Hello,

We run the meal service in several hospitals and build our own equipment. We need a self-driving meal cart: an insulated cabinet on a driven base that finds its way from kitchen to ward, while one half of each tray stays hot and the other cold. We shall build 50 a year, for about US$28,000 each with tooling spread over the first year.

It holds forty of our trays, 470 x 330 x 17 mm, with covered dishes up to 80 mm above the tray's underside. A bare strip 40 mm wide crosses each tray, its middle 19 mm off the tray's own, toward the cold end. Hot food stays above 60 °C and cold food below 10 °C through two hours off the mains. No tray may lie lower than 380 mm or higher than 1,700 mm. Two nurses serve at once, and an opening door may reach no more than 400 mm from the cabinet's side. Whatever touches the trays comes out for washing. The cart then carries 600 kg of crates, spread over the cabinet's floor.

For our lifts it stays within 1,950 mm long, 950 mm wide, 2,050 mm high and 550 kg empty. It turns round in a lobby 2.2 m square, travels at 0.9 m/s, climbs 1:12 ramps fully loaded and crosses 10 mm sills. Floors are sometimes damp.

Staff must be able to lead it under power by a handle that stands a 500 N pull, and to push it when it is dead. Stop functions meet performance level d of ISO 13849-1. It plugs into 220 V, 16 A sockets to IEC 60309 and may draw 2,800 W.

Our shop machines, welds, folds and paints. Our regular suppliers cast, forge, mould, extrude, stamp, print and form plastics, wind springs, cut rubber and wood, and assemble electronics.

Regards,
Equipment manager, catering services

The designer's answer:

**What the wards and ramps ask**

1. **Load cases.** I allow 490 kg for the empty cart, so with crates it weighs 1,090 kg. A 1:12 ramp with 2% rolling resistance asks 1,090 x 9.81 x 0.103 = 1,101 N. Forty meals at 2.5 kg weigh only 100 kg, so the crates size the drive and the meals size the racks.

**Forty trays between knee and eye**

2. **Four trays to a level, ten levels.** Two racks stand side by side, each two trays deep. At a pitch of 120 mm the ledges lie from 434 to 1,514 mm. Two trays to a level would need twenty levels, and even at 100 mm the top one would lie above 1,700 mm. Three racks in a row would pass the length limit.

3. **Hot chambers at the ends, cold ones in the middle.** Both cold chambers then share one evaporator in a hollow centre wall, and each end wall carries a heating panel. The reverse order needs two evaporators. The partition is 24 mm wide, so it stands over the tray's bare strip. Silicone lips close the 28 mm tray slot.

4. **Eight doors, split at the partition.** A hot leaf is 310 mm wide and a cold one 261 mm. One leaf for a whole rack would be 571 mm and break the 400 mm limit; the wide leaf reaches about 365 mm. Doors on both long sides let two people serve. The pivots stand outside each door's corner, so the leaves fold back out of a rack's way.

5. **Racks that slide out.** Fixed shelves would have to be washed in the cart. Each rack is two bent stainless hoops joined by rods, sliding on acetal. Laden, with about 17.5 kg of its own, it needs roughly 0.2 x 67.5 x 9.81 = 132 N. A pawl catches it at 280 mm, while its middle is still 70 mm inside the 700 mm runners. Lifting the pawl lets it onto a trolley.

**Turning in a lobby, gripping on a ramp**

6. **Two driven wheels amidships, four swivel casters.** The cart turns about its axle, and its furthest corner sweeps less than 980 mm. A steered wheel at one end would put the turning centre off the middle and widen the sweep.

7. **Motor and reducer.** Each 260 mm tyre needs 1,101 x 0.13 / 2 = 72 N·m. A 2.39 N·m servo through 40:1 gives 2.39 x 40 x 0.94 = 90 N·m, and 3,000 rpm gives 1.02 m/s. A 50:1 box would drop the speed to 0.82 m/s. The gearbox is rated at 110 N·m. Two 6007 bearings, 44 mm between centres, take the wheel load, so the gears carry torque only. The upright load puts 1,360 x 75 / 44 = 2,320 N on the outer one, and a sideways skid adds to it.

8. **Sprung drive wheels.** With casters 1,355 mm apart, the foot or crest of a 1:12 ramp moves the middle by 678 x 678 / 1,355 / 12 = 28 mm. Rigid wheels would hang clear at the foot. Each carrier slides on two 20 mm rods, with 40 mm of travel down and 28 mm up; the crest just reaches the urethane stops. Two springs of 5.1 N/mm, pressed 93 mm, give 949 N, and with the module's weight about 1,080 N on each tyre. Stiffer springs would grip better but take more load off the casters that steady the cart.

9. **Casters.** Loaded, they average (10,700 - 2,160) / 4 = 2,135 N. On an uneven floor a diagonal pair may bear it all, (10,700 - 2,160) / 2 = 4,270 N each, which is too much for casters of 300 kg. These are 50 mm wide and rated at 450 kg, or 4,415 N. That is still too little at a ramp's foot, where each tyre bears only 790 N: (10,700 - 1,580) / 2 = 4,560 N, and the crates' middle, 62 mm aft of the casters', adds to the rear one.

**People beside it**

10. **Seeing and stopping.** Two safety scanners stand at opposite corners and four smaller ones hang under the skirt. A safety controller opens the drive contactors and drops the spring brakes.

11. **Leading by hand.** The handle tilts about 10 degrees each way against two caged plungers, and a two-channel sensor reads it. The drives have torque only while it is held out of neutral. A lever under the skirt frees both brakes of a dead cart.

12. **Locked doors.** Solenoid bolts lock without current, so trays stay shut in if power fails. The price is that a flat cart must be plugged in to be opened. With the racks out a child could be shut in, so each bay needs a hand release inside. That need is missed: how a pull within a small child's reach lifts a bolt above the ceiling, clear of the racks, has to be worked out.

**Heat, cold and current**

13. **Supply.** A 51.2 V, 60 Ah battery holds 3,072 Wh. Holding temperature and driving are estimated at 1,100 W. From the mains, two 1,000 W heaters, a 500 W compressor and about 300 W of controls and fans make 2,800 W.

14. **Leads and hoses.** Power and motor leads run under the deck, with loops at the sprung motors. Console and door leads rise behind the front cover, and the door leads cross the ceiling; the roof's ribs are open below, so it comes down over them. Refrigerant pipes join by compression unions, which keeps flame away from the foam.

**Making fifty a year**

- Chassis: 60 x 60 x 4 mm square tube, sawn, drilled and welded; brackets are laser cut.
- Cabinet: folded stainless sheet filled with foam. The liner is ferritic, so the magnetic door gaskets hold.
- Skirt, covers, roof and bezel: vacuum-formed ABS. Injection tools of this size would swallow the price aim. Forming asks for draft, generous corners and one open side.
- Doors, end posts and partitions: extruded lengths, sawn and drilled.
- Scanner pedestals and camera pods: printed nylon, as there are only one or two of each shape to a cart.
- Rod clips: injection moulded, since 64 to a cart makes 3,200 a year.
- Carriers, handle block and its housing: milled aluminium. Axles, cartridges and rims: turned.
- Bought: motors, gearboxes, casters, tyres, battery, inverter-charger, cooling unit, heaters, scanners, locks and gaskets.

**Assembly and service**

1. Weld and coat the chassis; fit the cooling tray and casters.
2. Build each drive module on the bench, lift it into its bay, shim and bolt it, then add the wheel.
3. Fit the battery box and low scanners; lower the skirt and screw it to its stays.
4. Weld and foam the cabinet, fit the cold unit, bolt the cabinet down and line it.
5. Slide in the racks; fit sills, headers, doors and locks.
6. Mount the equipment plates and wiring, end covers, posts, console, handle, roof, pedestals and drain drawer.

For service, the battery draws out aft between the casters, the breakers, branch fuses and control fuses are reached from outside, and each door lifts off without its neighbours.

**Check against the request**

- Forty trays, 80 mm dishes: met; the ceiling fans leave 90 mm, and the pawl's rail 88 mm over the top tray's outer 6 mm. The pawl itself leaves 69 mm, but only over the outermost 1.5 mm of the rim.
- Tray heights: met, 434 to 1,514 mm against 380 to 1,700 mm.
- 60 °C, 10 °C: to be tested at every level.
- Two hours off the mains: 3,072 / 1,100 = 2.8 h before losses; to be tested.
- Two nurses, door reach: met, about 365 mm from the cabinet's wall against 400 mm.
- Washing: met; both racks come out.
- 600 kg: caster load missed, at least 4,560 N against 4,415 N at a ramp's foot; the beams below must leave the casters only 0.6 of the load, or 10,700 x 0.6 / 2 = 3,210 N on each of a diagonal pair. The foam bond under the runners is to be tested, and so is an uneven floor.
- Size: met, 1,765 x 858 x 1,852 mm against 1,950 x 950 x 2,050 mm.
- Mass: 490 kg against 550 kg, estimated from the model's pieces; the beams, guards and hand releases will add to it; to be weighed.
- Lobby: met by size, under 1.96 m; whether the scanners let it turn 120 mm from the walls is to be tested. Speed: met, 1.02 m/s against 0.9 m/s.
- Ramp: torque met, 90 N·m against the 72 N·m needed. Grip needs 1,101 / 2,160 = 0.51 with crates, so this is met on a dry floor, where rubber grips at about 0.6 to 0.8, and missed on a damp one. With meals it needs 0.28. Standing there with crates takes 0.41 from the braked wheels, so on a damp ramp it may slide. Rocking beams to the casters must replace the springs and keep 0.4 of any load on the driven tyres, which then need 0.103 / 0.4 = 0.26 with crates too; damp grip must be measured, and the beams cost room. They put 10,700 x 0.4 / 2 = 2,140 N on each tyre and bear the body nearer its middle, so the tyres' rating and a hard stop must be checked.
- 10 mm sill: a 125 mm caster needs a push of 0.65 of its load. With meals that is about 1,180 N, which asks for a dry floor. With crates it is about 2,780 N, so the cart takes the sill rolling; to be tested. The drive program must give each sill on its map a run-up to 0.9 m/s, on damp floors with meals too: lifting two casters takes 4,270 x 0.01 = 43 J, and 0.9 m/s gives 441 J.
- Handle, 500 N: to be tested. The root of its tongue sees only about 39 MPa. When pulled, the block meets its housing at 10.7 degrees. The plungers' stroke of 3.2 mm lasts to about 12.6; with 2.6 mm the upper one would reach its plug at about 10.4 and take the pull.
- Pushing when dead: the brakes release; on the level, rolling takes 1,090 x 9.81 x 0.02 = 214 N with crates. The gears' drag comes on top, so the effort is to be tested.
- Performance level d: to be validated.
- Socket: met. 2,800 W: the sum above leaves nothing for charging, so the inverter-charger's mains limit must be set to 12.7 A, or 2,794 W, which holds the charger back while both heaters work; to be tested.
- Price: not costed; pieces, labour and tooling must be priced against US$28,000 before release. Formed covers, sawn sections and bought drives serve it.

One more weak spot: the heating panels run at 120 °C without a guard. Their 3 mm silicone face is meant to keep skin contact under 60 °C, which must be measured. Each still needs a wire guard, whose room must come out of the wall's insulation, so the two hours off the mains must be tested with the thinner wall. That need is missed: the racks pass 3 mm from the panels, and a guard so near them grows hot itself, so its mesh, its own heat and the wall's thickness have to be worked out.

**To be done next**

Work out the beams, guards and hand releases, and add them to the model that follows; it lacks all three, and its release waits for them.

design.py (build123d, millimetres) builds the pieces and their assembly, and ends with product, the parts list, where each made piece names the folder of its shop programs. Its other words: bodies: what moves as one, the first standing still; joins: how the copies of a body hold; joints: a tree, each at 0 in the pose drawn; stops: copies that meet at the end of a range; couples: gears, screws, belts and cables; followers: pushed along until they touch; rolls: how it runs on the floor; springs: their two ends; cables: drawn only; order: each copy with the way it comes from, and how far; show: about six seconds of the product at work; along: threaded on before the wire is fixed; carries: the load of its use; yearly: how many are made in a year; spec: the ratings, loads, sizes and flows of such a product; drives: what moves each axis; tools: tool points with their payload; unit: two parts of one bought reducer or screw. Part 1 of 6:

FILE: design.py
"""Autonomous hot and cold meal cart for forty trays. The console is at -x, and x = 0 is the centre door post."""
from functools import cache
from math import atan, atan2, cos, degrees, hypot, radians, sin, tan

from build123d import *


# Running gear
AXLE_X, TRACK, TYRE_D, TYRE_W = -68, 620, 260, 85
CASTER_X, CASTER_Y, CASTER_D, CASTER_H, TRAIL = (-740, 615), 270, 125, 165, 42
CASTER_HOLES = [(a * 30, b * 40) for a in (-1, 1) for b in (-1, 1)]  # 80 x 60 caster plate pattern
BUMP, DROOP, RATIO = 28, 40, 40

# Chassis
DECK, TUBE, TUBE_WALL, TUBE_R, RAIL_Y, RAIL_L = 356, 60, 4, 6, 350, 1480
HANGER_X, SHIM_T = 145, 2  # the drive bay is wider than its module, and is shimmed to it
UNDER, CROSS_L, DRIVE_BAY, PAD_T, GUSSET_T = DECK - TUBE, 2 * RAIL_Y - TUBE, HANGER_X + SHIM_T, 10, 5
BOX_X, BOX_Y, BOX_Z, TRAY_X, TRAY_Z, TRAY_T = (116, 504), 335, 72, (-660, -320), 170, 3
FLANGE_Y, FLANGE_IN = 358, 45
BOX_BOLTS, TRAY_BOLTS = ([(x, s * FLANGE_Y) for x in (a + FLANGE_IN, b - FLANGE_IN) for s in (-1, 1)] for a, b in (BOX_X, TRAY_X))
CABINET_BOLTS = [(a * 630, b * 337) for a in (-1, 1) for b in (-1, 1)]
# The battery is lower than the skirt's edge: it is drawn aft off the box's floor, and out between the casters. Its posts (plus, minus, CAN) face aft.
BATTERY, BATTERY_AT, BATTERY_TERMINALS, TERMINAL_Z, BOX_FLOOR_END = (340, 360, 150), (310, 18), (95, -5, -105), 110, 440
FUSE_Y, POST_H, ISOLATOR, ISOLATOR_AT, ISOLATOR_STUDS = 32, 14, (70, 60, 80), (440, 268), [(20, 14), (-20, 14)]
BATTERY_FEET = [(a * 110, b * 150) for a in (-1, 1) for b in (-1, 1)]
DRAWER, DRAWER_Y, GUIDE_Y, PULL = (330, 166, 42), -350, (-305, -175), (60, 12, 14)
WATER_PAN, CATCH, CATCH_EAR = (325, 176, 65), (44, 16, 14), 29  # Gastronorm 1/3, EN 631
COMPRESSOR_AT, CONDENSER_AT = (-400, -60), (-580, 0)
COMPRESSOR_FEET, CONDENSER_FEET = [(a * 68, b * 100) for a in (-1, 1) for b in (-1, 1)], [(0, -172), (0, 172)]
PIPE_Y, PIPE_Z, PIPE_D, PIPE_SEAT, COUPLING, HOSE_Z = (-90, -50), 325, 10, 10, (24, 45), 245
BAFFLE, BAFFLE_AT, TRAY_EARTH = (156, 179, 20), (-612, 240), (-645, -190)
RELEASE_AT, RELEASE_SWING, RELEASE_SCREWS = (-450, 225), 60, [(40, -24), (40, 24)]

# Drive module. Its z runs outward from the middle of the robot, and its y is up from the axle.
MOTOR_Z, GEARBOX_Z, CARRIER_Z, CARRIER_T = 8, 136, 212, 40
ROD_X, ROD_Z, ROD_D, EAR, EAR_W, SHELF = 108, CARRIER_Z + CARRIER_T / 2, 20, (9, 164), 40, 52
HANGER_T, HANGER_Z, BUSH_D, BUSH_L, BUSH_SEAT, ROD_WAY = 10, (209, 255), 32, 45, 32.03, 25
DROOP_T, BUMP_T, BUMPER_D, BUMPER_BORE = 8, 12, 34, ROD_D + 1
ROD_Y, ROD_SHIM, ROD_HOLE = (EAR[0] - DROOP - DROOP_T, EAR[1] + BUMP + BUMP_T), 1, 12  # the rods float in their holes until the carrier has set their pitch
HANGER_ROWS, HANGER_PITCH, HANGER_POST = (182, 64), 24, 130
HANGER_BOLTS = [(y, ROD_Z + s * HANGER_PITCH / 2) for y in HANGER_ROWS for s in (-1, 1)]
# Two springs of 5.1 N/mm and the module's weight put 1080 N on each tyre: 790 N at the foot of a 1:12 ramp, and 1360 N on its crest.
SPRING_WIRE, SPRING_D, SPRING_COILS, SPRING_FREE, SPRING_L, SPRING_X, SPRING_GUIDE = 4.5, 39, 20, 245, ROD_Y[1] - SHELF, 59, (22, 200)
BEARING, BEARING_Z = (35, 62, 14), (228, 272)  # 6007
CARTRIDGE_D, CARTRIDGE_Z, PILOT_D, SHAFT_D, KEY = 76, (215, 294), 80, 20, 6  # DIN 6885 key 6 x 6
AXLE_Z, AXLE_BORE_L, FLANGE_Z, FLANGE_D, SEAL_D, SPIGOT_D = (218, 318), 40, (296, 306), 88, 42, 40
GEARBOX_PCD, MOTOR_PCD, WHEEL_PCD = 100, 90, 68
RIM_D, RIM_LIP, RIM_WALL, RIM_WEB, RIM_HALF = 102, 118, 4, 6, 40

# Skirt and scanners
SKIRT_Z, SKIRT_Y, SKIRT_X, SKIRT_DRAFT, BAND_Z, BAND_OUT, BAND_Y = (160, 362), 421, 897, 1.5, 238, 8, 312
BODY_X, SLOPE_X, SLOPE, SKIRT_BOW, BOW_R, SKIRT_T = -60, 798, 49, 5, 4000, 6
LOW_AT, LOW_Z, GUARD_T, GUARD_BACK = (806, 368), 85, 4, 30
GUARD_BOLTS = [(-54, -14), (-54, 14)]
SCANNER_OUT, SCANNER_A, SEAT_Z, PEDESTAL_Z = (258, 142), 376, 442, 462
PEDESTAL_TAIL, PEDESTAL_A, PEDESTAL_POSTS, PEDESTAL_GAP = (92, 42), 394, ((108, 188), (54, 94)), 2
PILLAR_D, PILLAR_Z, PILLAR_TAP = 12, (326, 449), 14
SKIRT_SCREW_X, SKIRT_SCREW_Z, NOSE_SCREW, NOSE_PITCH, SKIRT_HOLE = (-826, 722), (197, 256, 329), (150, 316), 24, 7
STAY_T, STAY_TAP = 10, 14

# Cabinet
CAB_X, CAB_Y, CAB_WALL, FLOOR_Z, CEILING_Z, CAB_TOP = 610, 352, 40, 400, 1622, 1666
LINER_T, SKIN_T, LID_T = 1, 1.5, 2
MID_Z, CAB_H, CENTRE_POST = (FLOOR_Z + CEILING_Z) / 2, CEILING_Z - FLOOR_Z, (50, 30)
DUCT_SCREWS = [(s * (CAB_Y - 15), z) for s in (-1, 1) for z in (-560, 0, 560)]
TRIM, TRIM_SCREWS = (25, 2), [(a * 7.5, b * z) for z in (235, 490) for b in (-1, 1) for a in (-1, 1)]
COIL_Z, COIL_H, COIL_Y, COIL_END, COIL_TAIL, COLD_FAN = 620, 700, 200, 24, 40, (150, 470)
DUCT_GAP, DUCT_SLOT, DUCT_LANE, DUCT_BAFFLE_FOOT = 0.5, (70, 6), 279, 14
DUCT_DEPTH, DUCT_BAFFLE_H = CENTRE_POST[0] - DUCT_GAP, CEILING_Z - DUCT_GAP - COIL_Z - COIL_H
COIL_SCREWS = [(s * (COIL_Y + COIL_END / 2), z) for s in (-1, 1) for z in (COIL_Z + 50 - MID_Z, COIL_Z + COIL_H - 50 - MID_Z)]
HEATER, HEATER_FOOT, HEATER_SINK, HEATER_SCREWS = (520, 1120, 5), 3, 6, [(a * 240, b * 535) for a in (-1, 1) for b in (-1, 0, 1)]
WOOL = (600, 1180, 20)  # behind each heater; it keeps the wall's foam at 81 C
DRIP, DRIP_T, DRIP_END, SUMP, DRIP_BED = (64, 640, 36), 2.5, 16, (-190, -30), 0.1
LAMPS, HOT_FANS, PROBES = (-400, -170, 170, 400), [(-490, 0), (490, 0)], [(x, 60) for x in (-435, -110, 110, 435)]
LAMP_EAR, FAN_EAR, WIRE_D, DRAIN_AT, DRAIN_L = 210, 46, 14, (0, -160), 60
WALL_WAY, CEILING_WAYS = (0, 500), [(x, 120) for x in (-445, -140, 0, 140, 445)]
SILL, SILL_L, SILL_SCREWS, SILL_Y = (40, 10), 1210, (-510, -90, 90, 510), 366
SILL_SPACER, HEADER_SHIM = (14, 9), (40, 38, 3)  # the sills stand on the steel rails, and the headers are shimmed to the doors
HEADER, HEADER_L, HEADER_SCREWS, HEADER_Y = (80, 8), 1204, (-560, -190, 190, 560), 330

# Doors. In a door, x runs from the hinge edge, y inward from the face, and z from its middle.
DOOR_Y, DOOR_Z, DOOR_H, DOOR_T, FRAME_W = 390, 1020, 1270, 30, 40
DOOR_OUTER, DOOR_INNER, WIDE, NARROW = 592, 12, 310, 261
PIVOT, PIN_D, KNUCKLE, LEAF_T, COLLAR_T, BRACKET_T = (-3, -6), 6, 7.5, 3, 3, 4
PIVOT_SHOULDER, PIVOT_THREAD, PIVOT_RING, DOOR_LIFT, DOOR_PLAY = 12, (5, 6), 6, 3.2, 1
PANE_T, PANE_V, GROOVE, GRIP_W, CHAMBER, KEY_LEG = 3, (3, 24), 8, 40, (2, 30, 18), 75
GLAZING_T, GLAZING_SQUEEZE, PANE_ROOM, KEY_GAP = 1, 0.15, 2, 1  # a hot pane outgrows its frame by 3
KEY_V, KEY_SCREWS, BRACKET_V, OUTER_SCREWS, CENTRE_SCREWS = 10, (20, 55), 31, (12, 50), (-45, 45)
LOCK_SCREWS, DOOR_CATCH_V, DOOR_CATCH_FACE, DOOR_CATCH_H, STRIKE_H, STRIKE_T = (-22, 22), 30, 22, 9, 10.5, 2
LOCK, LOCK_EARS, BOLT_D, BOLT_V, BOLT_DROP, BOLT_STROKE, BOLT_COLLAR = (30, 18, 58), (56, 12), 8, 15.5, 10, 9, (12, 2, 12)
GASKET_SQUEEZE, MEETING_STRIP = 1.5, 5.2
# Each door of both sides ends its swing on a clear buffer: its place along the lower rail, and the swing. A cassette passes from CLEAR_SWING on
BUFFER, CLEAR_SWING = (16, 8), 150
BUFFER_U, SWINGS = (190, 230, 230, 75, 75, 230, 230, 125), (190, 180.9, 180.9, 168.5, 191.7, 180.9, 180.9, 173.1)

# Tray cassettes. In one, x runs outward from its middle.
BAY_X, HOOP_X, HOOP_Y, HOOP_Z, HOOP_TUBE, HOOP_WALL, HOOP_R = 297, 252, 330, (416, 1590), 20, 1.5, 60
LEVELS, PITCH, LEDGE_Z, ROD_DROP = 10, 120, 434, 7
SIDE_ROD_D, CROSS_ROD_D, ROD_SEAT, CROSS_ROD_Y, TIE_Y, CLIP_SEAT, CLIP_L = 6, 8, 7.9, 302, 240, 8, 32
HEAD_TIE_Y = 14  # the top ties cross between the two trays of a level, which leaves 90 mm over them
FOOT_RAIL = (28, 20, 460)
RAIL_IN, RAIL_CRANK, RAIL_START, RAIL_R = 30, 45, 276, 10  # the side rods are cranked in under the trays' edges
DIVIDER_X, DIVIDER_L, DIVIDER_W, DIVIDER_WALL, SLOT_H, LEDGE, FOOT_LEDGE = -19, 2 * CAB_Y, 24, 2, 28, (60, 2), (170, 5)
SEAL_SLOT, SEAL_MOUTH, SEAL_T, SEAL_PRESS = (6, 2), (2, 1.5), 1.4, 0.4
LIP_LEAN, WIPER_LEAN, WIPER_GAP, PLUG_T, TRAY_STOP = 20, 55, 3, 3, (40, SLOT_H - 0.5)
TOP_GUIDE, TOP_GUIDE_L, CASSETTE_KEY_Y = (30, 15, 1.5), 700, -330
# The hoops slide on acetal: with twenty meals a cassette is drawn by its uprights with 135 N
RUNNER, RUNNER_L, RUNNER_LINER, RUNNER_LINER_L, LINER_SINK, STOP = (25, 10, 2), 700, (20, 4), 690, 0.5, (20, 20, 18)
RUNNER_SCREWS = [(s * (BAY_X + side * HOOP_X), 0) for s in (-1, 1) for side in (-1, 1)]
STOP_X, STOP_Y = HOOP_X - (RUNNER[0] + STOP[0]) / 2, TIE_Y + (CROSS_ROD_D + STOP[1]) / 2
# A pawl catches the top tie while the cassette's middle is still 70 mm inside the runners' ends, and is lifted only to draw it onto its trolley
PAWL_RAIL, PAWL_RAIL_L, PAWL_RAIL_X, PAWL_AT = (20, 20, 4), 350, BAY_X - HOOP_X + 3, (-335, 1609)
PAWL_T, PAWL_TAIL, PAWL_REACH, PAWL_DROP, PAWL_SWING, DRAWN = 5, 14, 36, 26, 25, 280
PAWL_SHOULDER, PAWL_RAIL_HOLE = PAWL_RAIL[0] - PAWL_RAIL[2], 6.1
ROD_LEVELS = [LEDGE_Z - ROD_DROP + PITCH * k for k in range(1, LEVELS)]
TIES = [(s * y, z) for y, z in ((TIE_Y, HOOP_Z[0]), (HOOP_Y, ROD_LEVELS[-1]), (HEAD_TIE_Y, HOOP_Z[1])) for s in (-1, 1)]
TRAY = (470, 330, 17)

# Covers and roof. On an end wall, x runs across, y is the height and z stands out from the wall. Pairs are (front, rear).
FRONT, REAR = 0, 1
SHELL = 4.2  # the wall that forming leaves
COVER_Y, COVER_SIDE, COVER_LEAN, COVER_R = (363, 1671.5), 387.5, 0.155, 35
COVER_FACE, COVER_FLAT, COVER_CORNER, COVER_RIM = (232, 118), (305, 312), (204, 80), (37, 11)
POST_OUT, POST_SCREW, POST_Z, POST_SCREWS = (66, 35), (51, 22), 1016, (-596, 0, 596)
PANEL_X, PANEL_Y, PANEL_DEPTH = 283, (826, 758, 1724), 8
CORD_R, CORD_W, CORD_Y, CORD_DEPTH, CORD_DRAFT = 225, 82, (735, 1372), 55, 5
CORD_CLIPS, PLUG_Y, GLAND_Y, MAIN_SWITCH = [(-CORD_R, 786), (0, CORD_Y[0] - CORD_R), (CORD_R, 786)], 1270, 1340, (0, 1283)
KEY_PLATE, KEY_PLATE_UP = (42, 42, 1), 4
LIGHT, LIGHT_Y, LIGHT_WAY = (544, 16, 2), 394, -130
ROOF_Z, ROOF_Y, CREASE, EAVE, ROOF_R, CROWN_R, CROWN = 1672, 400, (397, 1795), (364, 1833), 14, 3400, 5.9
ROOF_TOP = EAVE[1] + EAVE[0] * tan(radians(CROWN)) - CROWN_R * (1 / cos(radians(CROWN)) - 1)
CAP_MID, CAP_NOSE, CAP_CREASE = ((125, 1827), (60, 1838)), (1768, 1800), (1738, 1764)
TONGUE, TONGUE_Y, TONGUE_SCREWS, RIB_T = (530, 50, 5), 1660, (-253, 0, 253), 12
BAY_FAN, BAY_FAN_AT, BAY_FAN_PITCH, RIB_NOTCH = (120, 25), [(-170, 1752), (170, 1752)], 105, (-95, -40, 1724)
SIDE_POD_Z, END_POD_Z, POD_W, POD_SCREW, END_POD_SCREW, POD_WAY, CAMERA = 1734, (1724, 1724), 118, 48, 9, -14, (84, 14, 12)
CAMERA_PLAY = 0.6  # in its printed and painted pod; the glue fills it

# Console
BEZEL_X, BEZEL_Y, BEZEL_FACE, BEZEL_T = 268, (1403, 838, 778), 241.5, 3.5
BEZEL_SCREWS = [(0, 801), (0, 1387), *[(s * 249, y) for s in (-1, 1) for y in (852, 1106, 1387)]]
SCREEN, SCREEN_Y, DASH, DASH_DEPTH, DASH_T = (224, 136), 1246, (474, 254), 6.3, 2
SCREEN_STUDS = [(a * 124, b * 60) for a in (-1, 1) for b in (-1, 1)]
START_AT, GAUGE_AT, LAMP_AT = (180, 27), (-163, -34), (181, -33)
INDICATORS = [(a * 9, b * 12) for b in (1, -1) for a in (-1, 0, 1)]
LAMP_BOARD, LAMP_SOCKET, LAMP_POSTS = (44, 64), (-7, -24), [(-15, -25), (15, 25)]
SWITCH_Y, SWITCH_X, SWITCH_HOLE = 1063, {"speed": -156, "horn": -116, "stop": 0, "mode": 160}, 22.3
POCKET, POCKET_Y, POCKET_FLOOR, SOCKETS_AT, CONNECTOR_AT, FUSES_AT = (468, 140), 938, 176, (88, 977), (-78, 977), (-112, 977)
CONNECTOR_D, CONNECTOR_FLANGE, CONNECTOR_L, CONNECTOR_PLUG, BLOCK_WAY = 16, 20, 14, (15, 5, 32), 200  # the handle's M12 plug and socket
FUSE_HOLDER, FUSE_CAP, FUSE_CAP_OUT, FUSE_PITCH = (36, 20, 25), 12, 4, 18
SOCKET_BARREL, SOCKET_X = (24, 28), (-20, 20)
CONSOLE_WINDOW, CONSOLE_Y, FRAME_X, FRAME_Y, FRAME_T = (480, 514), 1119, 275, (775, 1415), 2
FRAME_BOLTS = [(s * 294, y) for s in (-1, 1) for y in (815, 1375)]
HANDLE_PIVOT, HANDLE_SWING, BAR_AT, BAR_D, BAR_Y, BAR_SEAT, BLOCK_W = (978, 225), 10, (932, 252), 25, 150, 15, 66
GRIP_D, GRIP_L = 29, BAR_Y - BLOCK_W / 2 - 1
HOUSING, HOUSING_Y, HOUSING_SLOT, TONGUE_W, TONGUE_BACK, TONGUE_FRONT, BLOCK_LAND = (70, 42, 66), 957, (210, 239), 14, 7, 6, 14
HOUSING_SCREWS = [(a * 16, HANDLE_PIVOT[0] + b * 13) for a in (-1, 1) for b in (-1, 1)]
# Two caged plungers hold the handle in neutral until it is pushed or pulled with 18 N; the lower one also carries its weight
CENTRING = {"wire": 1.5, "outer": 10, "coils": 6, "free": {"Lower spring": 23, "Upper spring": 20}, "fitted": 17}
PLUNGER_Y, PLUNGER_SEAT, PLUNGER_D, PLUNGER_COLLAR, PLUNGER_STROKE = [HANDLE_PIVOT[0] + s * 13 for s in (-1, 1)], 206, 6, 2, 3.2
HANDLE_PIN, PIN_FLAT, MAGNET, DAMPER = (8, -36.5, 33), (3, 11), (6, 3), (20, 14, 12)
BEAM_Y, BEAM_T, BEAM_LEG, HOUSING_SINK, PLUG_TAP, BAR_BUSH = (942, 1015), 5, 30, 6, 15, (7.9, 6, 28)

# Equipment behind the end covers: size, and place on its plate
PLATE_T, PLATE_OUT = 5, 10.5
PLATES = ((560, 370, 0, 580), (440, 780, 55, 990))
PLATE_BOLTS = [[(x + a * (w / 2 - 12), y + b * (h / 2 - 12)) for a in (-1, 1) for b in (-1, 1)] for w, h, x, y in PLATES]
UNITS = {"Servo drive": (FRONT, (130, 95, 45), [(-175, 475), (175, 475)]), "Contactor": (FRONT, (40, 60, 65), [(-42, 460), (42, 460)]),
         "Converter": (FRONT, (110, 50, 40), [(0, 555)]), "Computer": (FRONT, (150, 125, 65), [(-165, 670)]),
         "Safety controller": (FRONT, (90, 70, 90), [(190, 700)]), "Network switch": (FRONT, (100, 45, 70), [(185, 595)]),
         "Inertial sensor": (FRONT, (40, 30, 15), [(-170, 565)]), "Speaker": (FRONT, (36, 36, 25), [(-242, 565)]),
         "Lamp relay": (FRONT, (45, 36, 60), [(150, 547)]),
         "Inverter": (REAR, (260, 380, 90), [(0, 845)]), "Plug switch": (REAR, (30, 36, 40), [(CORD_R, 1242)]),
         "Branch fuses": (REAR, (54, 58, 42), [(CORD_R, 1320)]), "Mains relay": (REAR, (36, 60, 45), [(90, 1290)]),
         "Relay": (REAR, (45, 58, 30), [(-35, 1150), (45, 1150), (125, 1150)])}
# The branch fuses' caps and the plug switch's plunger come through the floor of the cord channel, behind the stowed plug
BRANCH_CAPS, SWITCH_PLUNGER, PLUG_D = [(k * FUSE_PITCH, 0) for k in (-1, 0, 1)], 8, 50
# The breakers (DIN 43880, two modules) lie on their sides, and are worked through capped holes in the cord channel's inner wall
BREAKER, BREAKER_NOSE, BREAKER_TOGGLE, BREAKER_Y, BREAKER_OUT, BREAKER_HOLE = (36, 85, 70), (45, 50), 8, (1295, 1145), 87, 30
MOUNT, MOUNT_T, MOUNT_AT, MOUNT_NOTCH = (35, 270, 92), 3, (-97, sum(BREAKER_Y) / 2), (28, 40)
MOUNT_SCREWS = [(-20, y) for y in (-110, 0, 110)]
EARTH_AT = (-200, 1240)
UNIT_EAR, TERMINAL, BOARD, BOARD_AT, BOARD_T, BOARD_GAP = 7, 6, (160, 110), (25, 680), 1.6, 7
# The control board's sockets: the first pin, the pins to each lead, and the leads
PIN_PITCH, SOCKETS = 2.5, {"locks": ((-64, 46), 2, 8), "probes": ((-16, 46), 2, 4), "switches": ((12, 46), 2, 4), "handle": ((45, 46), 3, 2), "indicators": ((-70, 20), 4, 1),
                           "supply": ((-66, -46), 4, 1), "lamps": ((-46, -46), 2, 4), "fans": ((-19, -46), 2, 5), "lights": ((13, -46), 2, 2), "relays": ((31, -46), 4, 1), "bus": ((47, -46), 3, 2),
                           "interlock": ((-70, -32), 2, 1)}
# No two take the same plug: they are JST XH, some with blank ways after their pins, but the supply's is JST VH and the relays' JST PH
OTHER_PITCH, BLANK_WAYS = {"supply": 3.96, "relays": 2}, {"lights": 1, "handle": 1, "probes": 1, "switches": 3}
BOARD_HOLES = [(a * (BOARD[0] / 2 - 5), b * (BOARD[1] / 2 - 5)) for a in (-1, 1) for b in (-1, 1)] + [(0, -36), (0, 36)]

UP, DOWN, EAST, WEST, NORTH, SOUTH = (0, 0, 1), (0, 0, -1), (1, 0, 0), (-1, 0, 0), (0, 1, 0), (0, -1, 0)
CUT, BASE = Mode.SUBTRACT, (Align.CENTER, Align.CENTER, Align.MIN)
CLINCH = {4: (5.4, 7.9, 2), 5: (6.4, 8.7, 2), 6: (8.7, 11, 4)}  # hole, body, height
RIVET_NUT = {6: (9, 14), 8: (11, 18)}  # hole, length
STANDOFF = {3: 4.2, 4: 7.1, 5: 7.1}


# ---------------------------------------------------------------- sketches and features

def outline(corners):
    """A face through corners (x, y) or (x, y, radius)."""
    spots, edges, ends = [Vector(c[0], c[1]) for c in corners], [], []
    for k, corner in enumerate(corners):
        here = spots[k]
        back, on = (spots[k - 1] - here).normalized(), (spots[(k + 1) % len(spots)] - here).normalized()
        r, half = corner[2] if len(corner) > 2 else 0, radians(back.get_angle(on)) / 2
        ends.append((here + back * r / tan(half), here + (back + on).normalized() * (r / sin(half) - r), here + on * r / tan(half)) if r else (here,))
    for before, end in zip([ends[-1], *ends], ends):
        if (end[0] - before[-1]).length > 1e-6:
            edges.append(Edge.make_line(before[-1], end[0]))
        if len(end) > 1:
            edges.append(Edge.make_three_point_arc(*end))
    face = Face(Wire(edges))
    return face if face.normal_at().Z > 0 else -face


def inset(corners, d):
    """The corners, which run anticlockwise, of an outline that lies d further in."""
    out = []
    for a, b, c in zip([corners[-1], *corners], corners, [*corners[1:], corners[0]]):
        p, q = Vector(b[0] - a[0], b[1] - a[1]).normalized(), Vector(c[0] - b[0], c[1] - b[1]).normalized()
        shift = Vector(-p.Y - q.Y, p.X + q.X) * (d / (1 + p.dot(q)))
        out.append((b[0] + shift.X, b[1] + shift.Y, *[r - d if p.cross(q).Z > 0 else r + d for r in b[2:]]))
    return out


def mirrored(half):
    """The corners of the half at +x, and their mirror images."""
    return [*half, *[(-c[0], *c[1:]) for c in reversed(half) if c[0]]]


def oblong(w, h, r, x=0, y=0):
    return mirrored([(w / 2, y - h / 2, r), (w / 2, y + h / 2, r)]) if not x else [(a + x, b, c) for a, b, c in oblong(w, h, r, 0, y)]


def folded(path, t, r=0):
    """The section of a sheet that lies on the left of a path; its bends have the inner radius r, or t."""
    r, right, left = r or t, [], []
    ways = [Vector(b[0] - a[0], b[1] - a[1]).normalized() for a, b in zip(path, path[1:])]
    for (x, y), p, q in zip(path, [ways[0], *ways], [*ways, ways[-1]]):
        shift, turn = Vector(-p.Y - q.Y, p.X + q.X) * (t / (1 + p.dot(q))), p.cross(q).Z
        right.append((x, y, 0 if abs(turn) < 1e-6 else r + t * (turn > 0)))
        left.append((x + shift.X, y + shift.Y, 0 if abs(turn) < 1e-6 else r + t * (turn < 0)))
    return right + left[::-1]


def prism(corners, start, end, along="z", mode=Mode.ADD, taper=0):
    """Extrudes an outline in (x, y) along z, in (y, z) along x, or in (x, z) along y."""
    plane, way = {"z": (Plane.XY.offset(start), UP), "x": (Plane.YZ.offset(start), EAST), "y": (Plane.XZ.offset(-start), NORTH)}[along]
    extrude(plane * outline(corners), amount=end - start, dir=way, taper=taper, mode=mode)


def turned(profile, mode=Mode.ADD):
    """Revolves corners (radius, z) about z."""
    revolve(Plane.XZ * outline(profile), Axis.Z, mode=mode)


def block(x0, x1, y0, y1, z0, z1, mode=Mode.ADD):
    with Locations(((x0 + x1) / 2, (y0 + y1) / 2, (z0 + z1) / 2)):
        Box(abs(x1 - x0), abs(y1 - y0), abs(z1 - z0), mode=mode)


def pins(spots, way, d, length, mode=Mode.ADD):
    with Locations(*[Plane(origin=spot, z_dir=way) for spot in spots]):
        Cylinder(d / 2, length, align=BASE, mode=mode)


def holes(spots, way, d, depth):
    pins(spots, way, d, depth, CUT)


def sunk(spots, way, d, head):
    """90 degree countersinks."""
    with Locations(*[Plane(origin=spot, z_dir=way) for spot in spots]):
        Cone(head / 2, d / 2, (head - d) / 2, align=BASE, mode=CUT)


def at(spots, z=0, shift=(0, 0)):
    return [(x + shift[0], y + shift[1], z) for x, y in spots]


def circle(pcd, n=4):
    return [(pcd / 2 * cos(radians(45 + 360 * k / n)), pcd / 2 * sin(radians(45 + 360 * k / n))) for k in range(n)]


def facet(a, b, c, back):
    """Cuts off all that lies outside the plane through a, b and c (anticlockwise from outside), moved in by back."""
    normal = (Vector(b) - Vector(a)).cross(Vector(c) - Vector(a)).normalized()
    split(bisect_by=Plane(origin=Vector(a) - normal * back, z_dir=normal), keep=Keep.BOTTOM)


def make_ring(outer, inner, length, z=0):
    with BuildPart() as p:
        turned([(inner / 2, z), (outer / 2, z), (outer / 2, z + length), (inner / 2, z + length)])
    return p.part


# ---------------------------------------------------------------- skirt, covers and roof
# Each formed piece is its body less the same body a wall further in, which is also the shape of its tool.

def skirt_plan(out):
    bow = tan(radians(SKIRT_BOW)) * SKIRT_Y
    half = [(SKIRT_X - bow, -SKIRT_Y, 38), (SKIRT_X, 0, BOW_R), (SKIRT_X - bow, SKIRT_Y, 38)]
    return inset([(x + BODY_X, *rest) for x, *rest in mirrored(half)], -out)


@cache
def skirt_body(d, edge=14):
    foot = SKIRT_Z[0] - 30
    flare = 30 * tan(radians(SKIRT_DRAFT))
    with BuildPart() as p:
        prism(skirt_plan(flare - d), foot, SKIRT_Z[1] + 10, taper=SKIRT_DRAFT)
        reach = SLOPE_X + 240 / tan(radians(SLOPE))
        side = mirrored([(reach, SKIRT_Z[1] - 240), (SLOPE_X, SKIRT_Z[1], 20)])
        prism([(x + BODY_X, *rest) for x, *rest in inset(side, d)], -500, 500, "y", Mode.INTERSECT)
        fillet([e for e in p.edges() if e.bounding_box().min.Z > BAND_Z], edge - d)
        with BuildPart(mode=Mode.PRIVATE) as band:
            corner, nose = skirt_plan(BAND_OUT + flare)[2], skirt_plan(BAND_OUT + flare)[1]
            end = corner[0] + (nose[0] - corner[0]) * (1 - BAND_Y / corner[1]) - BODY_X
            prism(inset(mirrored([(end, BAND_Y, 30), (corner[0] - BODY_X, *corner[1:])]), d), foot, BAND_Z + 20, taper=SKIRT_DRAFT)
            split(bisect_by=Plane.XY.offset(BAND_Z + 9 - d), keep=Keep.BOTTOM)
            fillet(band.edges().group_by(Axis.Z)[-1], 24 - d)
        with Locations(Location((BODY_X, 0, 0)), Location((BODY_X, 0, 0), (0, 0, 180))):
            add(band.part)
    return p.part


SKIRT_OPENING = [(-815, -280, 20), (-690, -CAB_Y - 2, 20), (650, -CAB_Y - 2, 20), (695, -280, 20), (695, 280, 20), (650, CAB_Y + 2, 20), (-690, CAB_Y + 2, 20), (-815, 280, 20)]


def on_wall(end, across, out):
    """The place in plan of a point that is given from an end wall."""
    return (CAB_X + out, across) if end == REAR else (-CAB_X - out, -across)


def skirt_side(z, d=0):
    """Half the width of the skirt at a corner, d under its outer face."""
    return SKIRT_Y + BAND_OUT * (z < BAND_Z) - (z - SKIRT_Z[0]) * tan(radians(SKIRT_DRAFT)) - d


SIDE_NORMAL, NOSE_NORMAL = Vector(cos(radians(SKIRT_DRAFT)), sin(radians(SKIRT_DRAFT))), Vector(-sin(radians(SLOPE)), cos(radians(SLOPE)))
NOSE_SPOT = Vector(BODY_X - SLOPE_X - (SKIRT_Z[1] - NOSE_SCREW[1]) / tan(radians(SLOPE)), NOSE_SCREW[1])
NOSE_RUN = Vector(NOSE_NORMAL.Y, -NOSE_NORMAL.X)
NOSE_SPOTS = [NOSE_SPOT + NOSE_RUN * (s * NOSE_PITCH / 2) for s in (-1, 1)]
SKIRT_SCREWS = ([(Vector(x, s * skirt_side(z), z), Vector(0, s * SIDE_NORMAL.X, SIDE_NORMAL.Y)) for x in SKIRT_SCREW_X for s in (-1, 1) for z in SKIRT_SCREW_Z]
                + [(Vector(spot.X, s * NOSE_SCREW[0], spot.Y), Vector(NOSE_NORMAL.X, 0, NOSE_NORMAL.Y)) for s in (-1, 1) for spot in NOSE_SPOTS])
PEDESTAL_SPOTS = [[on_wall(end, -PEDESTAL_A, out) for out in PEDESTAL_POSTS[end]] for end in (FRONT, REAR)]


def make_skirt():
    with BuildPart() as p:
        add(skirt_body(0))
        add(skirt_body(SKIRT_T), mode=CUT)
        split(bisect_by=Plane.XY.offset(SKIRT_Z[0]))
        prism(SKIRT_OPENING, DECK - 1, SKIRT_Z[1] + 1, mode=CUT)
        holes([(x, s * SILL_Y, DECK) for x in SILL_SCREWS for s in (-1, 1)], UP, SILL_SPACER[0] + 3, SKIRT_T)
        for end in (FRONT, REAR):
            holes(at(PEDESTAL_SPOTS[end], DECK), UP, PILLAR_D + 3, SKIRT_T)
            holes(at([pedestal_way(end)], DECK), UP, 12, SKIRT_T)
        for spot, way in SKIRT_SCREWS:
            holes([spot + way], -way, SKIRT_HOLE, SKIRT_T + 2)
    return p.part


def make_corner_stay():
    """Stands on a gusset and takes three of the skirt's screws; its x runs outward and its y is the height."""
    pads = [[(skirt_side(z + h, SKIRT_T), z + h) for h in (-10, 10)] for z in SKIRT_SCREW_Z]
    foot, back, front = RAIL_Y - 25, RAIL_Y + 36, RAIL_Y + 55
    edge = [corner for pad, above in zip(pads, pads[1:]) for corner in (*pad, (front, pad[1][1], 3), (front, above[0][1], 3))] + pads[-1]
    with BuildPart() as p:
        prism([(foot, UNDER), (back, UNDER, 5), (back, edge[0][1], 3), *edge, (back, edge[-1][1], 3), (back, UNDER + 20, 5), (foot, UNDER + 20, 3)], -STAY_T / 2, STAY_T / 2)
        holes([Vector(skirt_side(z), z) - SIDE_NORMAL * SKIRT_T * SIDE_NORMAL.X for z in SKIRT_SCREW_Z], -SIDE_NORMAL, 6, STAY_TAP)
    return p.part


def make_nose_stay():
    """Reaches from the front caster beam to two screws in the skirt's slope; its y is the height."""
    pad, run, root = NOSE_SPOT - NOSE_NORMAL * SKIRT_T, NOSE_RUN * (NOSE_PITCH / 2 + 10), CASTER_X[0] - TUBE / 2
    corners = [pad + run, pad - run, pad - run - NOSE_NORMAL * 20]
    with BuildPart() as p:
        prism([(root, UNDER + 10), (root, DECK - 16), *[(c.X, c.Y) for c in corners]], -STAY_T / 2, STAY_T / 2)
        holes([spot - NOSE_NORMAL * SKIRT_T for spot in NOSE_SPOTS], -NOSE_NORMAL, 6, STAY_TAP)
    return p.part


def cover_side(out, d=0):
    """Half the width of an end cover, d under its outer face."""
    return COVER_SIDE - COVER_LEAN * out - d * hypot(1, COVER_LEAN)


def cover_plan(end, back):
    return mirrored([(cover_side(back), back), (cover_side(COVER_CORNER[end]), COVER_CORNER[end], COVER_R), (COVER_FLAT[end], COVER_FACE[end], COVER_R)])


def sink(corners, face, depth, d):
    """A shallow panel with sloped edges, sunk into a face."""
    lean = 35
    grow = d * tan(radians(45 - lean / 2))
    with BuildPart(mode=Mode.PRIVATE) as panel:
        loft([Plane.XY.offset(face - d - z) * outline(inset(corners, z * tan(radians(lean)) - grow)) for z in (0, depth)], ruled=True)
        edges = panel.edges().group_by(Axis.Z)
        extrude(Plane.XY.offset(face - d) * outline(inset(corners, -15)), 5)
        fillet([e for e in panel.edges() if any((e.center() - rim.center()).length < 0.01 for rim in edges[-1])], depth + 1 - d)
        fillet(panel.edges().group_by(Axis.Z)[0], depth / 2 + d)
    add(panel.part, mode=CUT)


FRONT_PANEL = mirrored([(0, PANEL_Y[1], 60), (PANEL_X, PANEL_Y[0], 25), (PANEL_X, PANEL_Y[2], 25)])


def cord_way(d):
    """The U in which the mains lead lies."""
    outer, inner = CORD_R + CORD_W / 2, CORD_R - CORD_W / 2
    half = [(outer, CORD_Y[0] - outer, outer), (outer, CORD_Y[1], 20), (inner, CORD_Y[1], 20), (inner, CORD_Y[0] - inner, inner)]
    return inset(mirrored(half), -d)


@cache
def cover_body(end, d):
    face = COVER_FACE[end]
    with BuildPart() as p:
        prism(inset(cover_plan(end, COVER_RIM[end] - 30), d), COVER_Y[0] - 60, COVER_Y[1] + 90, "y")
        if end == FRONT:
            sink(FRONT_PANEL, face, PANEL_DEPTH, d)
        else:
            draft = tan(radians(CORD_DRAFT))
            floor, wall = face - CORD_DEPTH - d, d / cos(radians(CORD_DRAFT))
            loft([Plane.XY.offset(z) * outline(cord_way(wall + (z - face) * draft)) for z in (floor, face + 2)], ruled=True, mode=CUT)
            level = lambda z: [e for e in p.edges() if abs(e.center().Z - z) < 0.01 and e.bounding_box().size.Z < 0.01 and abs(e.center().X) < CORD_R + CORD_W / 2 + 8 and COVER_Y[0] < e.center().Y < COVER_Y[1]]
            fillet(level(face - d), 12 - d)
            fillet(level(floor), 5 + d)
    return p.part


def wing_spots(end, d):
    """Where the post screws meet the plane d under a cover's side, each with its way outward."""
    out, n = POST_SCREW[end], hypot(1, COVER_LEAN)
    return [((s * (cover_side(out) - d / n), POST_Z + h, out - d * COVER_LEAN / n), (s / n, 0, COVER_LEAN / n)) for s in (-1, 1) for h in POST_SCREWS]


CORD_FLOOR, CORD_OUT = COVER_FACE[REAR] - CORD_DEPTH, (19, 30.5)
CORD_WALL = Vector(-cos(radians(CORD_DRAFT)), 0, sin(radians(CORD_DRAFT)))
BREAKER_SPOTS = [Vector(CORD_W / 2 - CORD_R - (COVER_FACE[REAR] - BREAKER_OUT) * tan(radians(CORD_DRAFT)), y, BREAKER_OUT) for y in BREAKER_Y]


def make_cover(end):
    face = COVER_FACE[end]
    with BuildPart() as p:
        add(cover_body(end, 0))
        add(cover_body(end, SHELL), mode=CUT)
        block(-500, 500, *COVER_Y, COVER_RIM[end], face + 1, Mode.INTERSECT)
        for spot, way in wing_spots(end, SHELL + 1):
            holes([spot], way, 6, SHELL + 2)
        holes([(x, TONGUE_Y, face) for x in TONGUE_SCREWS], DOWN, 4.5, 20)
        holes([(LIGHT_WAY, LIGHT_Y, face)], DOWN, 8, SHELL)
        if end == FRONT:
            prism(oblong(*CONSOLE_WINDOW, 20, y=CONSOLE_Y), face - 20, face, mode=CUT)
            holes(at(BEZEL_SCREWS, face), DOWN, 9, 20)
        else:
            holes(at([MAIN_SWITCH], face), DOWN, SWITCH_HOLE, SHELL)
            holes([(-CORD_R, GLAND_Y, face - CORD_DEPTH)], DOWN, 20.5, SHELL)
            holes(at([*CORD_CLIPS, (CORD_R, PLUG_Y)], face - CORD_DEPTH), DOWN, 3.2, SHELL)
            holes(at(BRANCH_CAPS, CORD_FLOOR, UNITS["Branch fuses"][2][0]), DOWN, FUSE_CAP + 1, SHELL)
            holes(at(UNITS["Plug switch"][2], CORD_FLOOR), DOWN, SWITCH_PLUNGER + 1, SHELL)
            holes([spot + CORD_WALL for spot in BREAKER_SPOTS], -CORD_WALL, BREAKER_HOLE, SHELL + 2)
    return p.part


def make_breaker_cap():
    r = BREAKER_HOLE / 2
    with BuildPart() as p:
        turned([(0, 0), (r - 2, 0), (r - 2, -SHELL - 1.5), (r - 0.3, -SHELL - 1.5), (r + 1, -SHELL), (r + 0.4, -SHELL), (r + 0.4, 0), (r + 3, 0), (r + 2, 1.5), (0, 1.5)])
    return p.part


def make_key_plate():
    with BuildPart() as p:
        prism(oblong(*KEY_PLATE[:2], 2, y=KEY_PLATE_UP), 0, KEY_PLATE[2])
        holes([(0, 0, 0)], UP, SWITCH_HOLE, KEY_PLATE[2])
    return p.part


def roof_section(d):
    foot = ROOF_Z - 35
    lean = (ROOF_Y - CREASE[0]) / (CREASE[1] - ROOF_Z)
    return inset(mirrored([(ROOF_Y + 35 * lean, foot), (*CREASE, ROOF_R), (*EAVE, ROOF_R), (0, EAVE[1] + EAVE[0] * tan(radians(CROWN)), CROWN_R)]), d)


def roof_side(z):
    return ROOF_Y - (ROOF_Y - CREASE[0]) * (z - ROOF_Z) / (CREASE[1] - ROOF_Z)


def make_roof():
    with BuildPart() as p:
        prism(roof_section(0), -CAB_X + 0.1, CAB_X - 0.1, "x")
        prism(roof_section(SHELL), -CAB_X, CAB_X, "x", CUT)
        split(bisect_by=Plane.XY.offset(ROOF_Z))
        for side in SIDE_PODS:
            for x, y, d in ((-POD_SCREW, 0, 4), (0, POD_WAY, 10), (POD_SCREW, 0, 4)):
                holes([(side * Pos(x, y, 1)).position], -Plane(side).z_dir, d, SHELL + 2)
    return p.part


@cache
def cap_body(end, d):
    face, flat, out, r = COVER_FACE[end], COVER_FLAT[end], COVER_CORNER[end], ROOF_R
    corner, back, low = cover_side(out), -32, ROOF_Z - 60
    with BuildPart() as p:
        block(-450, 450, low, 1900, back, face - r)
        for s in (-1, 1):
            facet(*[(s * flat, low, face), (s * corner, low, out), (s * corner, ROOF_Z, out)][::s], r)
            facet(*[(s * corner, ROOF_Z, out), (s * ROOF_Y, ROOF_Z, 0), (s * CREASE[0], CREASE[1], 0)][::s], r)
        fillet([e for e in p.edges() if e.bounding_box().size.Y > 200 and e.center().Z > back + 1], COVER_R - r)
        sweep_arc = Edge.make_three_point_arc((0, ROOF_TOP, 0), (0, *CAP_MID[end][::-1]), (0, CAP_NOSE[end], face))
        hub, radius = sweep_arc.arc_center, sweep_arc.radius - r
        rim = radius - (CROWN_R - r) + ((CROWN_R - r) ** 2 - 460 ** 2) ** 0.5
        with BuildSketch(Plane.XY.shift_origin((0, hub.Y, 0)).offset(hub.Z)) as crown:
            with BuildLine():
                Polyline((-460, -rim), (-460, 0), (460, 0), (460, -rim))
                ThreePointArc((460, -rim), (0, -radius), (-460, -rim))
            make_face()
        with BuildPart(mode=Mode.PRIVATE) as top:
            revolve(crown.sketch, Axis(hub, EAST))
            block(-455, 455, low, ROOF_Z + 30, back, face)
        add(top.part, mode=Mode.INTERSECT)
        for s in (-1, 1):
            facet(*[(s * CREASE[0], CREASE[1], 0), (s * EAVE[0], EAVE[1], 0), (s * (corner - 2), CAP_CREASE[end], out)][::s], r)
        facet((0, ROOF_Z - 25, face), (0, ROOF_Z - 45, 0), (100, ROOF_Z - 45, 0), r)
        offset(amount=r - d, kind=Kind.ARC)
        if end == FRONT:
            sink(FRONT_PANEL, face, PANEL_DEPTH, d)
    return p.part


def make_cap(end):
    with BuildPart() as p:
        add(cap_body(end, 0))
        add(cap_body(end, SHELL), mode=CUT)
        block(-500, 500, ROOF_Z, 1900, 0.1, 300, Mode.INTERSECT)
        for x, y, d in ((-POD_SCREW, END_POD_SCREW, 4), (0, 0, 10), (POD_SCREW, END_POD_SCREW, 4)):
            holes([(x, END_POD_Z[end] + y, COVER_FACE[end])], DOWN, d, 20)
    return p.part


BAY_FAN_EARS = [(s * BAY_FAN_PITCH / 2, s * BAY_FAN_PITCH / 2) for s in (-1, 1)]

def make_rib(fans):
    """Its cable ways are open below, so that the roof comes down over the harness. The rear one carries the fans that air both equipment bays."""
    clear = CAB_TOP + HEADER_SHIM[2] + HEADER[1] + 3
    with BuildPart() as p:
        prism(roof_section(SHELL + 0.1), -RIB_T / 2, RIB_T / 2)
        block(-500, 500, 0, clear, -RIB_T, RIB_T, CUT)
        block(-300, 300, CAB_TOP, clear, -RIB_T / 2, RIB_T / 2)
        if fans:
            left, right, top = RIB_NOTCH
            prism([(left, 0), (right, 0), (right, top, 8), (left, top, 8)], -RIB_T, RIB_T, mode=CUT)
            holes(at(BAY_FAN_AT, -RIB_T), UP, BAY_FAN[0] - 6, 2 * RIB_T)
            holes([ear for spot in BAY_FAN_AT for ear in at(BAY_FAN_EARS, -RIB_T, spot)], UP, PILOT, 2 * RIB_T)
        else:
            for x in (-150, 150):
                prism(oblong(260, 2 * 114, 25, x, CAB_TOP), -RIB_T, RIB_T, mode=CUT)
    return p.part


def make_bay_fan():
    size, depth = BAY_FAN
    with BuildPart() as p:
        prism(oblong(size, size, 6), 0, depth)
        for z in (0, depth - 2):
            add([make_ring(d, d - 14, 2, z) for d in (60, 78, 96, 114)], mode=CUT)
        holes(at(BAY_FAN_EARS), UP, 4.5, depth)
    return p.part


def make_tongue():
    with BuildPart() as p:
        prism(oblong(*TONGUE[:2], 3, y=TONGUE[1] / 2 - 12), -TONGUE[2], 0)
        holes([(x, 0, 0) for x in TONGUE_SCREWS], DOWN, 4, TONGUE[2])
    return p.part


SIDE_PODS = [Pos(AXLE_X, 0, 0) * Rot(0, 0, turn) * Pos(0, -roof_side(SIDE_POD_Z), SIDE_POD_Z) * Rot(90 - degrees(atan((ROOF_Y - CREASE[0]) / (CREASE[1] - ROOF_Z))), 0, 0) for turn in (0, 180)]
POD_SHAPES = ([(-28, 0), (-13, 22, 3), (-7, 30, 3), (4, 27, 4), (28, 0)], [(-20, 0), (-12, 8, 2), (10, 18, 4), (20, 0)])


def camera_seat(kind):
    """The middle of a pod's window face, looking out and down."""
    a, b = POD_SHAPES[kind][kind:kind + 2]
    return Pos(0, (a[0] + b[0]) / 2, (a[1] + b[1]) / 2) * Rot(degrees(atan2(b[1] - a[1], b[0] - a[0])), 0, 0)


def make_pod(end=None):
    """A camera pod for the roof's side, or for an end cap. Its z stands out of the roof."""
    kind = int(end is not None)
    shape, back = POD_SHAPES[kind], -PANEL_DEPTH - 1 if end == FRONT else 0
    with BuildPart() as p:
        prism([(shape[0][0], back), *shape, (shape[-1][0], back)] if back else shape, -POD_W / 2, POD_W / 2, "x")
        prism(mirrored([(POD_W / 2, back), (POD_W / 2 - 8, 34)]), -40, 40, "y", Mode.INTERSECT)
        if end == FRONT:
            add(Pos(0, -END_POD_Z[end], -COVER_FACE[end]) * cap_body(end, 0), mode=CUT)
        with Locations(camera_seat(kind)):
            add(make_camera(CAMERA_PLAY), mode=CUT)
        holes([(s * POD_SCREW, END_POD_SCREW * kind, back) for s in (-1, 1)], UP, 2.7, 13 - back)
        holes([(0, 0 if kind else POD_WAY, back)], UP, 8, 13 - 4 * kind - back)
    return p.part


def make_camera(play=0):
    with BuildPart() as p:
        prism(oblong(CAMERA[0] + play, CAMERA[1] + play, 6), -CAMERA[2] / 2, 10 * play)
    return p.part


POST_L = 2 * (POST_Z - SKIRT_Z[1]) - 1


def post_section(end):
    lip, tip, back = COVER_RIM[end] - 1, POST_OUT[end], -SKIN_T
    return [(CAB_Y, back - 2), (DOOR_Y, back - 2, 1), (DOOR_Y, lip - 6), (cover_side(lip, -2), lip), (cover_side(tip, -2), tip), (cover_side(tip), tip),
            (cover_side(lip - 0.5), lip - 0.5), (DOOR_Y - 2, lip - 7), (DOOR_Y - 2, back), (CAB_Y, back)]


def make_post(end):
    """The trim that closes the gap beside the doors and clamps a cover's edge."""
    with BuildPart() as p:
        prism(post_section(end), -POST_L / 2, POST_L / 2, "y")
        for (x, y, z), way in wing_spots(end, 1)[3:]:
            holes([(x, y - POST_Z, z)], way, 4.5, 4)
    return p.part


def pedestal_way(end):
    return tuple((scanner_place(end) * Pos(-40, 0, 0)).position)[:2]


def make_pedestal(end):
    """Stands on two steel pillars, clear of the skirt's corner, at front right or rear left; drawn where it stands."""
    out, tail, r = SCANNER_OUT[end], PEDESTAL_TAIL[end], 35
    plan = [(-cover_side(tail) - 2, tail, 2), (-cover_side(COVER_CORNER[end]) - 2, COVER_CORNER[end] + 1, COVER_R + 2), (-COVER_FLAT[end] - 22, COVER_FACE[end] - 13 + 3 * end, 2),
            (-SCANNER_A + 25, out + r, r - 8), (-SCANNER_A - r, out + r, r), (-SCANNER_A - r + 2, tail, 3)]
    plan = [(*on_wall(end, a, o), radius) for a, o, radius in plan]
    with BuildPart() as p:
        prism(plan, 290, PEDESTAL_Z)
        fillet(p.edges().group_by(Axis.Z)[-1], 1.5)
        with Locations(scanner_place(end)):
            block(-60, 60, -34, 34, 0, 30, CUT)
            block(-14, 60, -60, 60, 0, 30, CUT)
            pins([(0, 0, -4)], DOWN, 58, 150, CUT)
            block(-40, 0, -5, 5, -4, -150, CUT)
            holes([(0, s * 18, 0) for s in (-1, 1)], DOWN, 4.5, 4)
            holes([(-40, 0, 0)], DOWN, 12, 150)
        holes(at(PEDESTAL_SPOTS[end], PILLAR_Z[1]), DOWN, PILLAR_D + 0.4, PILLAR_Z[1] - PILLAR_Z[0])
        holes(at(PEDESTAL_SPOTS[end], PILLAR_Z[1]), UP, 5.5, PEDESTAL_Z - PILLAR_Z[1])
        holes(at(PEDESTAL_SPOTS[end], PEDESTAL_Z), DOWN, 9.5, 5)
        prism([(*on_wall(end, a, o), *r) for a, o, *r in inset(cover_plan(end, 0), -1.5)], SKIRT_Z[1], PEDESTAL_Z + 1, mode=CUT)
        add(skirt_body(-PEDESTAL_GAP), mode=CUT)
    return p.part


def make_pillar_foot(end):
    """Welded to the side of a rail; its x runs out from the end wall."""
    (near, far), rail = PEDESTAL_POSTS[end], PEDESTAL_A - RAIL_Y - TUBE / 2
    with BuildPart() as p:
        prism([(near - 30, rail), (near - 30, -13, 8), (far + 11, -13, 8), (far + 11, rail)], 0, PAD_T)
        holes([(out, 0, 0) for out in (near, far)], UP, PILLAR_D + 0.1, PAD_T)
    return p.part


def make_pillar():
    length = PILLAR_Z[1] - PILLAR_Z[0]
    with BuildPart() as p:
        pins([(0, 0, 0)], UP, PILLAR_D, length)
        holes([(0, 0, length)], DOWN, 5, PILLAR_TAP)
    return p.part


def scanner_place(end):
    return Pos(*on_wall(end, -SCANNER_A, SCANNER_OUT[end]), SEAT_Z) * Rot(0, 0, -40 if end == REAR else 140)


def make_scanner():
    with BuildPart() as p:
        turned([(0, 0), (33, 0), (33, 42, 1), (30, 44), (30, 92, 3), (0, 92)])
        prism(oblong(50, 50, 4, -25), 0, 42)
        holes([(0, s * 18, 0) for s in (-1, 1)], UP, 4, 12)
    return p.part


# ---------------------------------------------------------------- console and handle

BEZEL_PLAN = mirrored([(0, BEZEL_Y[2], 25), (BEZEL_X, BEZEL_Y[1], 18), (BEZEL_X, BEZEL_Y[0], 18)])
BEZEL_BACK = COVER_FACE[FRONT] - PANEL_DEPTH
DASH_FACE, DASH_WINDOW = BEZEL_FACE - DASH_DEPTH + DASH_T, oblong(DASH[0] - 44, DASH[1] - 60, 12, y=SCREEN_Y)


@cache
def bezel_body(d):
    lean, foot = tan(radians(8)), BEZEL_BACK - 55
    with BuildPart() as p:
        loft([Plane.XY.offset(z) * outline(inset(BEZEL_PLAN, (z - BEZEL_BACK) * lean + d / cos(radians(8)))) for z in (foot, BEZEL_FACE - d)], ruled=True)
        fillet(p.edges().group_by(Axis.Z)[-1], 7 - d)
        sink(oblong(*DASH, 14, y=SCREEN_Y), BEZEL_FACE, DASH_DEPTH, d)
    return p.part


def make_bezel():
    with BuildPart() as p:
        add(bezel_body(0))
        add(bezel_body(BEZEL_T), mode=CUT)
        split(bisect_by=Plane.XY.offset(BEZEL_BACK + 0.1))
        prism(DASH_WINDOW, BEZEL_BACK, BEZEL_FACE, mode=CUT)
        prism(oblong(*POCKET, 20, y=POCKET_Y), BEZEL_BACK, BEZEL_FACE, mode=CUT)
        holes(at(BEZEL_SCREWS, BEZEL_FACE), DOWN, 4.5, BEZEL_T)
        holes([(x, SWITCH_Y, BEZEL_FACE) for x in SWITCH_X.values()], DOWN, SWITCH_HOLE, BEZEL_T)
    return p.part


POCKET_DEPTH, BEAM_FACE = BEZEL_FACE - BEZEL_T - POCKET_FLOOR, POCKET_FLOOR - BEZEL_T - 0.1
CONTROL_CAPS, HOLDER_EARS = [(s * FUSE_PITCH / 2, 0) for s in (-1, 1)], [(0, s * (FUSE_HOLDER[1] / 2 + UNIT_EAR)) for s in (-1, 1)]


@cache
def pocket_body(d):
    """The handle's pocket, mouth down on z = 0, d outside its hollow face."""
    lean = tan(radians(3))
    with BuildPart() as p:
        loft([Plane.XY.offset(z) * outline(inset(oblong(*POCKET, 20), z * lean - d / cos(radians(3)))) for z in (-20, POCKET_DEPTH + d)], ruled=True)
        fillet(p.edges().group_by(Axis.Z)[-1], 5 + d)
    return p.part


def make_pocket():
    with BuildPart() as p:
        add(pocket_body(BEZEL_T))
        add(pocket_body(0), mode=CUT)
        split(bisect_by=Plane.XY.offset(0.1))
        holes([(-x, y - POCKET_Y, POCKET_DEPTH) for x, y in HOUSING_SCREWS], UP, 5.5, BEZEL_T)
        holes([(-CONNECTOR_AT[0], CONNECTOR_AT[1] - POCKET_Y, POCKET_DEPTH)], UP, CONNECTOR_FLANGE + 2, BEZEL_T)
        holes([(-x, y - POCKET_Y, z) for x, y, z in at(CONTROL_CAPS, POCKET_DEPTH, FUSES_AT)], UP, FUSE_CAP + 2, BEZEL_T)
        holes([(-SOCKETS_AT[0] - x, SOCKETS_AT[1] - POCKET_Y, POCKET_DEPTH) for x in SOCKET_X], UP, SOCKET_BARREL[0] + 0.5, BEZEL_T)
    return p.part


def make_dash():
    with BuildPart() as p:
        prism(oblong(DASH[0] - 14, DASH[1] - 14, 8), -DASH_T, 0)
        prism(oblong(SCREEN[0] + 1, SCREEN[1] + 1, 2), -DASH_T, 0, mode=CUT)
        prism(oblong(24, 9, 1, *GAUGE_AT), -DASH_T, 0, mode=CUT)
        holes(at([START_AT]), DOWN, SWITCH_HOLE, DASH_T)
        holes(at(SCREEN_STUDS) + at(INDICATORS, 0, LAMP_AT), DOWN, 3, DASH_T)
        holes(at(LAMP_POSTS, 0, LAMP_AT), DOWN, STANDOFF[3], DASH_T)
    return p.part


def make_screen():
    with BuildPart() as p:
        prism(oblong(*SCREEN, 2), -DASH_T, -0.3)
        prism(oblong(264, 160, 4), -DASH_T - 3, -DASH_T)
        prism(oblong(230, 150, 4), -32, -DASH_T - 3)
        holes(at(SCREEN_STUDS), DOWN, 3.4, 6)
    return p.part


def make_gauge():
    with BuildPart() as p:
        prism(oblong(23.6, 8.6, 1), -DASH_T, 0.5)
        prism(oblong(36, 20, 2), -DASH_T - 12, -DASH_T)
    return p.part


def make_board(size, spots):
    with BuildPart() as p:
        prism(oblong(*size, 3), 0, BOARD_T)
        holes(at(spots), UP, 3.2, BOARD_T)
    return p.part


def make_switch(kind):
    """Operators for 22.3 mm panel holes; z = 0 is the panel's face."""
    heads = {"button": [(14.5, 0), (14.5, 4, 1), (12, 6), (11, 7.5, 1), (0, 8)], "knob": [(15, 0), (15, 8, 2), (11, 10), (11, 17, 2), (0, 17)],
             "stop": [(15, 0), (15, 10), (11, 10), (11, 16), (19, 17), (19, 27, 4), (0, 30)]}
    with BuildPart() as p:
        turned([(0, -16), (11, -16), (11, 0), *heads["knob" if kind == "key" else kind]])
        if kind in ("knob", "key"):
            with Locations(Rot(0, 0, 35)):
                block(-2.5, 2.5, -13, 13, 16, 36 if kind == "key" else 23)
    return p.part


def make_contact_block():
    with BuildPart() as p:
        pins([(0, 0, 0)], DOWN, 29, 8)
        prism(oblong(30, 40, 2), -44, -8)
        holes([(0, 0, 0)], DOWN, 22, 18)
    return p.part


def make_console_frame():
    front = BEZEL_BACK - SHELL
    with BuildPart() as p:
        path = [(FRAME_X + 34, FRAME_T), (FRAME_X, FRAME_T), (FRAME_X, front)]
        prism(folded(mirrored(path), FRAME_T), *FRAME_Y, "y")
        prism(oblong(*CONSOLE_WINDOW, 20, y=CONSOLE_Y), front - 5, front, mode=CUT)
        for y in (860, 1230):
            prism(oblong(110, 110, 20, y, 100), -FRAME_X - 1, FRAME_X + 1, "x", CUT)
        holes(at(BEZEL_SCREWS, front), DOWN, STANDOFF[4], FRAME_T)
        holes(at(FRAME_BOLTS), UP, 7, FRAME_T)
    return p.part


def make_handle_beam():
    (y0, y1), face, x = BEAM_Y, BEAM_FACE, FRAME_X - FRAME_T
    with BuildPart() as p:
        prism(folded([(y1, face - BEAM_LEG), (y1, face), (y0, face), (y0, face - BEAM_LEG)], BEAM_T), -x, x, "x")
        holes(at(HOUSING_SCREWS, face), DOWN, 5, BEAM_T)
        holes(at([CONNECTOR_AT], face), DOWN, CONNECTOR_D + 0.5, BEAM_T)
        holes(at(CONTROL_CAPS, face, FUSES_AT), DOWN, FUSE_CAP + 0.5, BEAM_T)
        holes(at(HOLDER_EARS, face, FUSES_AT), DOWN, 4, BEAM_T)
        holes(at([(x, 0) for x in SOCKET_X], face, SOCKETS_AT), DOWN, SOCKET_BARREL[0] + 4, BEAM_T)
    return p.part


def fuse_caps(spots, start, end):
    """Bayonet caps, slotted for a coin."""
    pins(at(spots, start), UP, FUSE_CAP, end - start)
    with Locations(*at(spots, end)):
        Box(1.5, FUSE_CAP - 3, 3, mode=CUT)


def make_control_fuses():
    """Lies behind the handle's beam, whose back is z = 0; the fuses are changed from the pocket."""
    w, h, depth = FUSE_HOLDER
    with BuildPart() as p:
        prism(oblong(w, h, 3), -depth, 0)
        prism(oblong(12, h + 4 * UNIT_EAR, 3), -2, 0)
        fuse_caps(CONTROL_CAPS, 0, POCKET_FLOOR + FUSE_CAP_OUT - BEAM_FACE + BEAM_T)
        holes(at(HOLDER_EARS), DOWN, 4.5, 2)
    return p.part
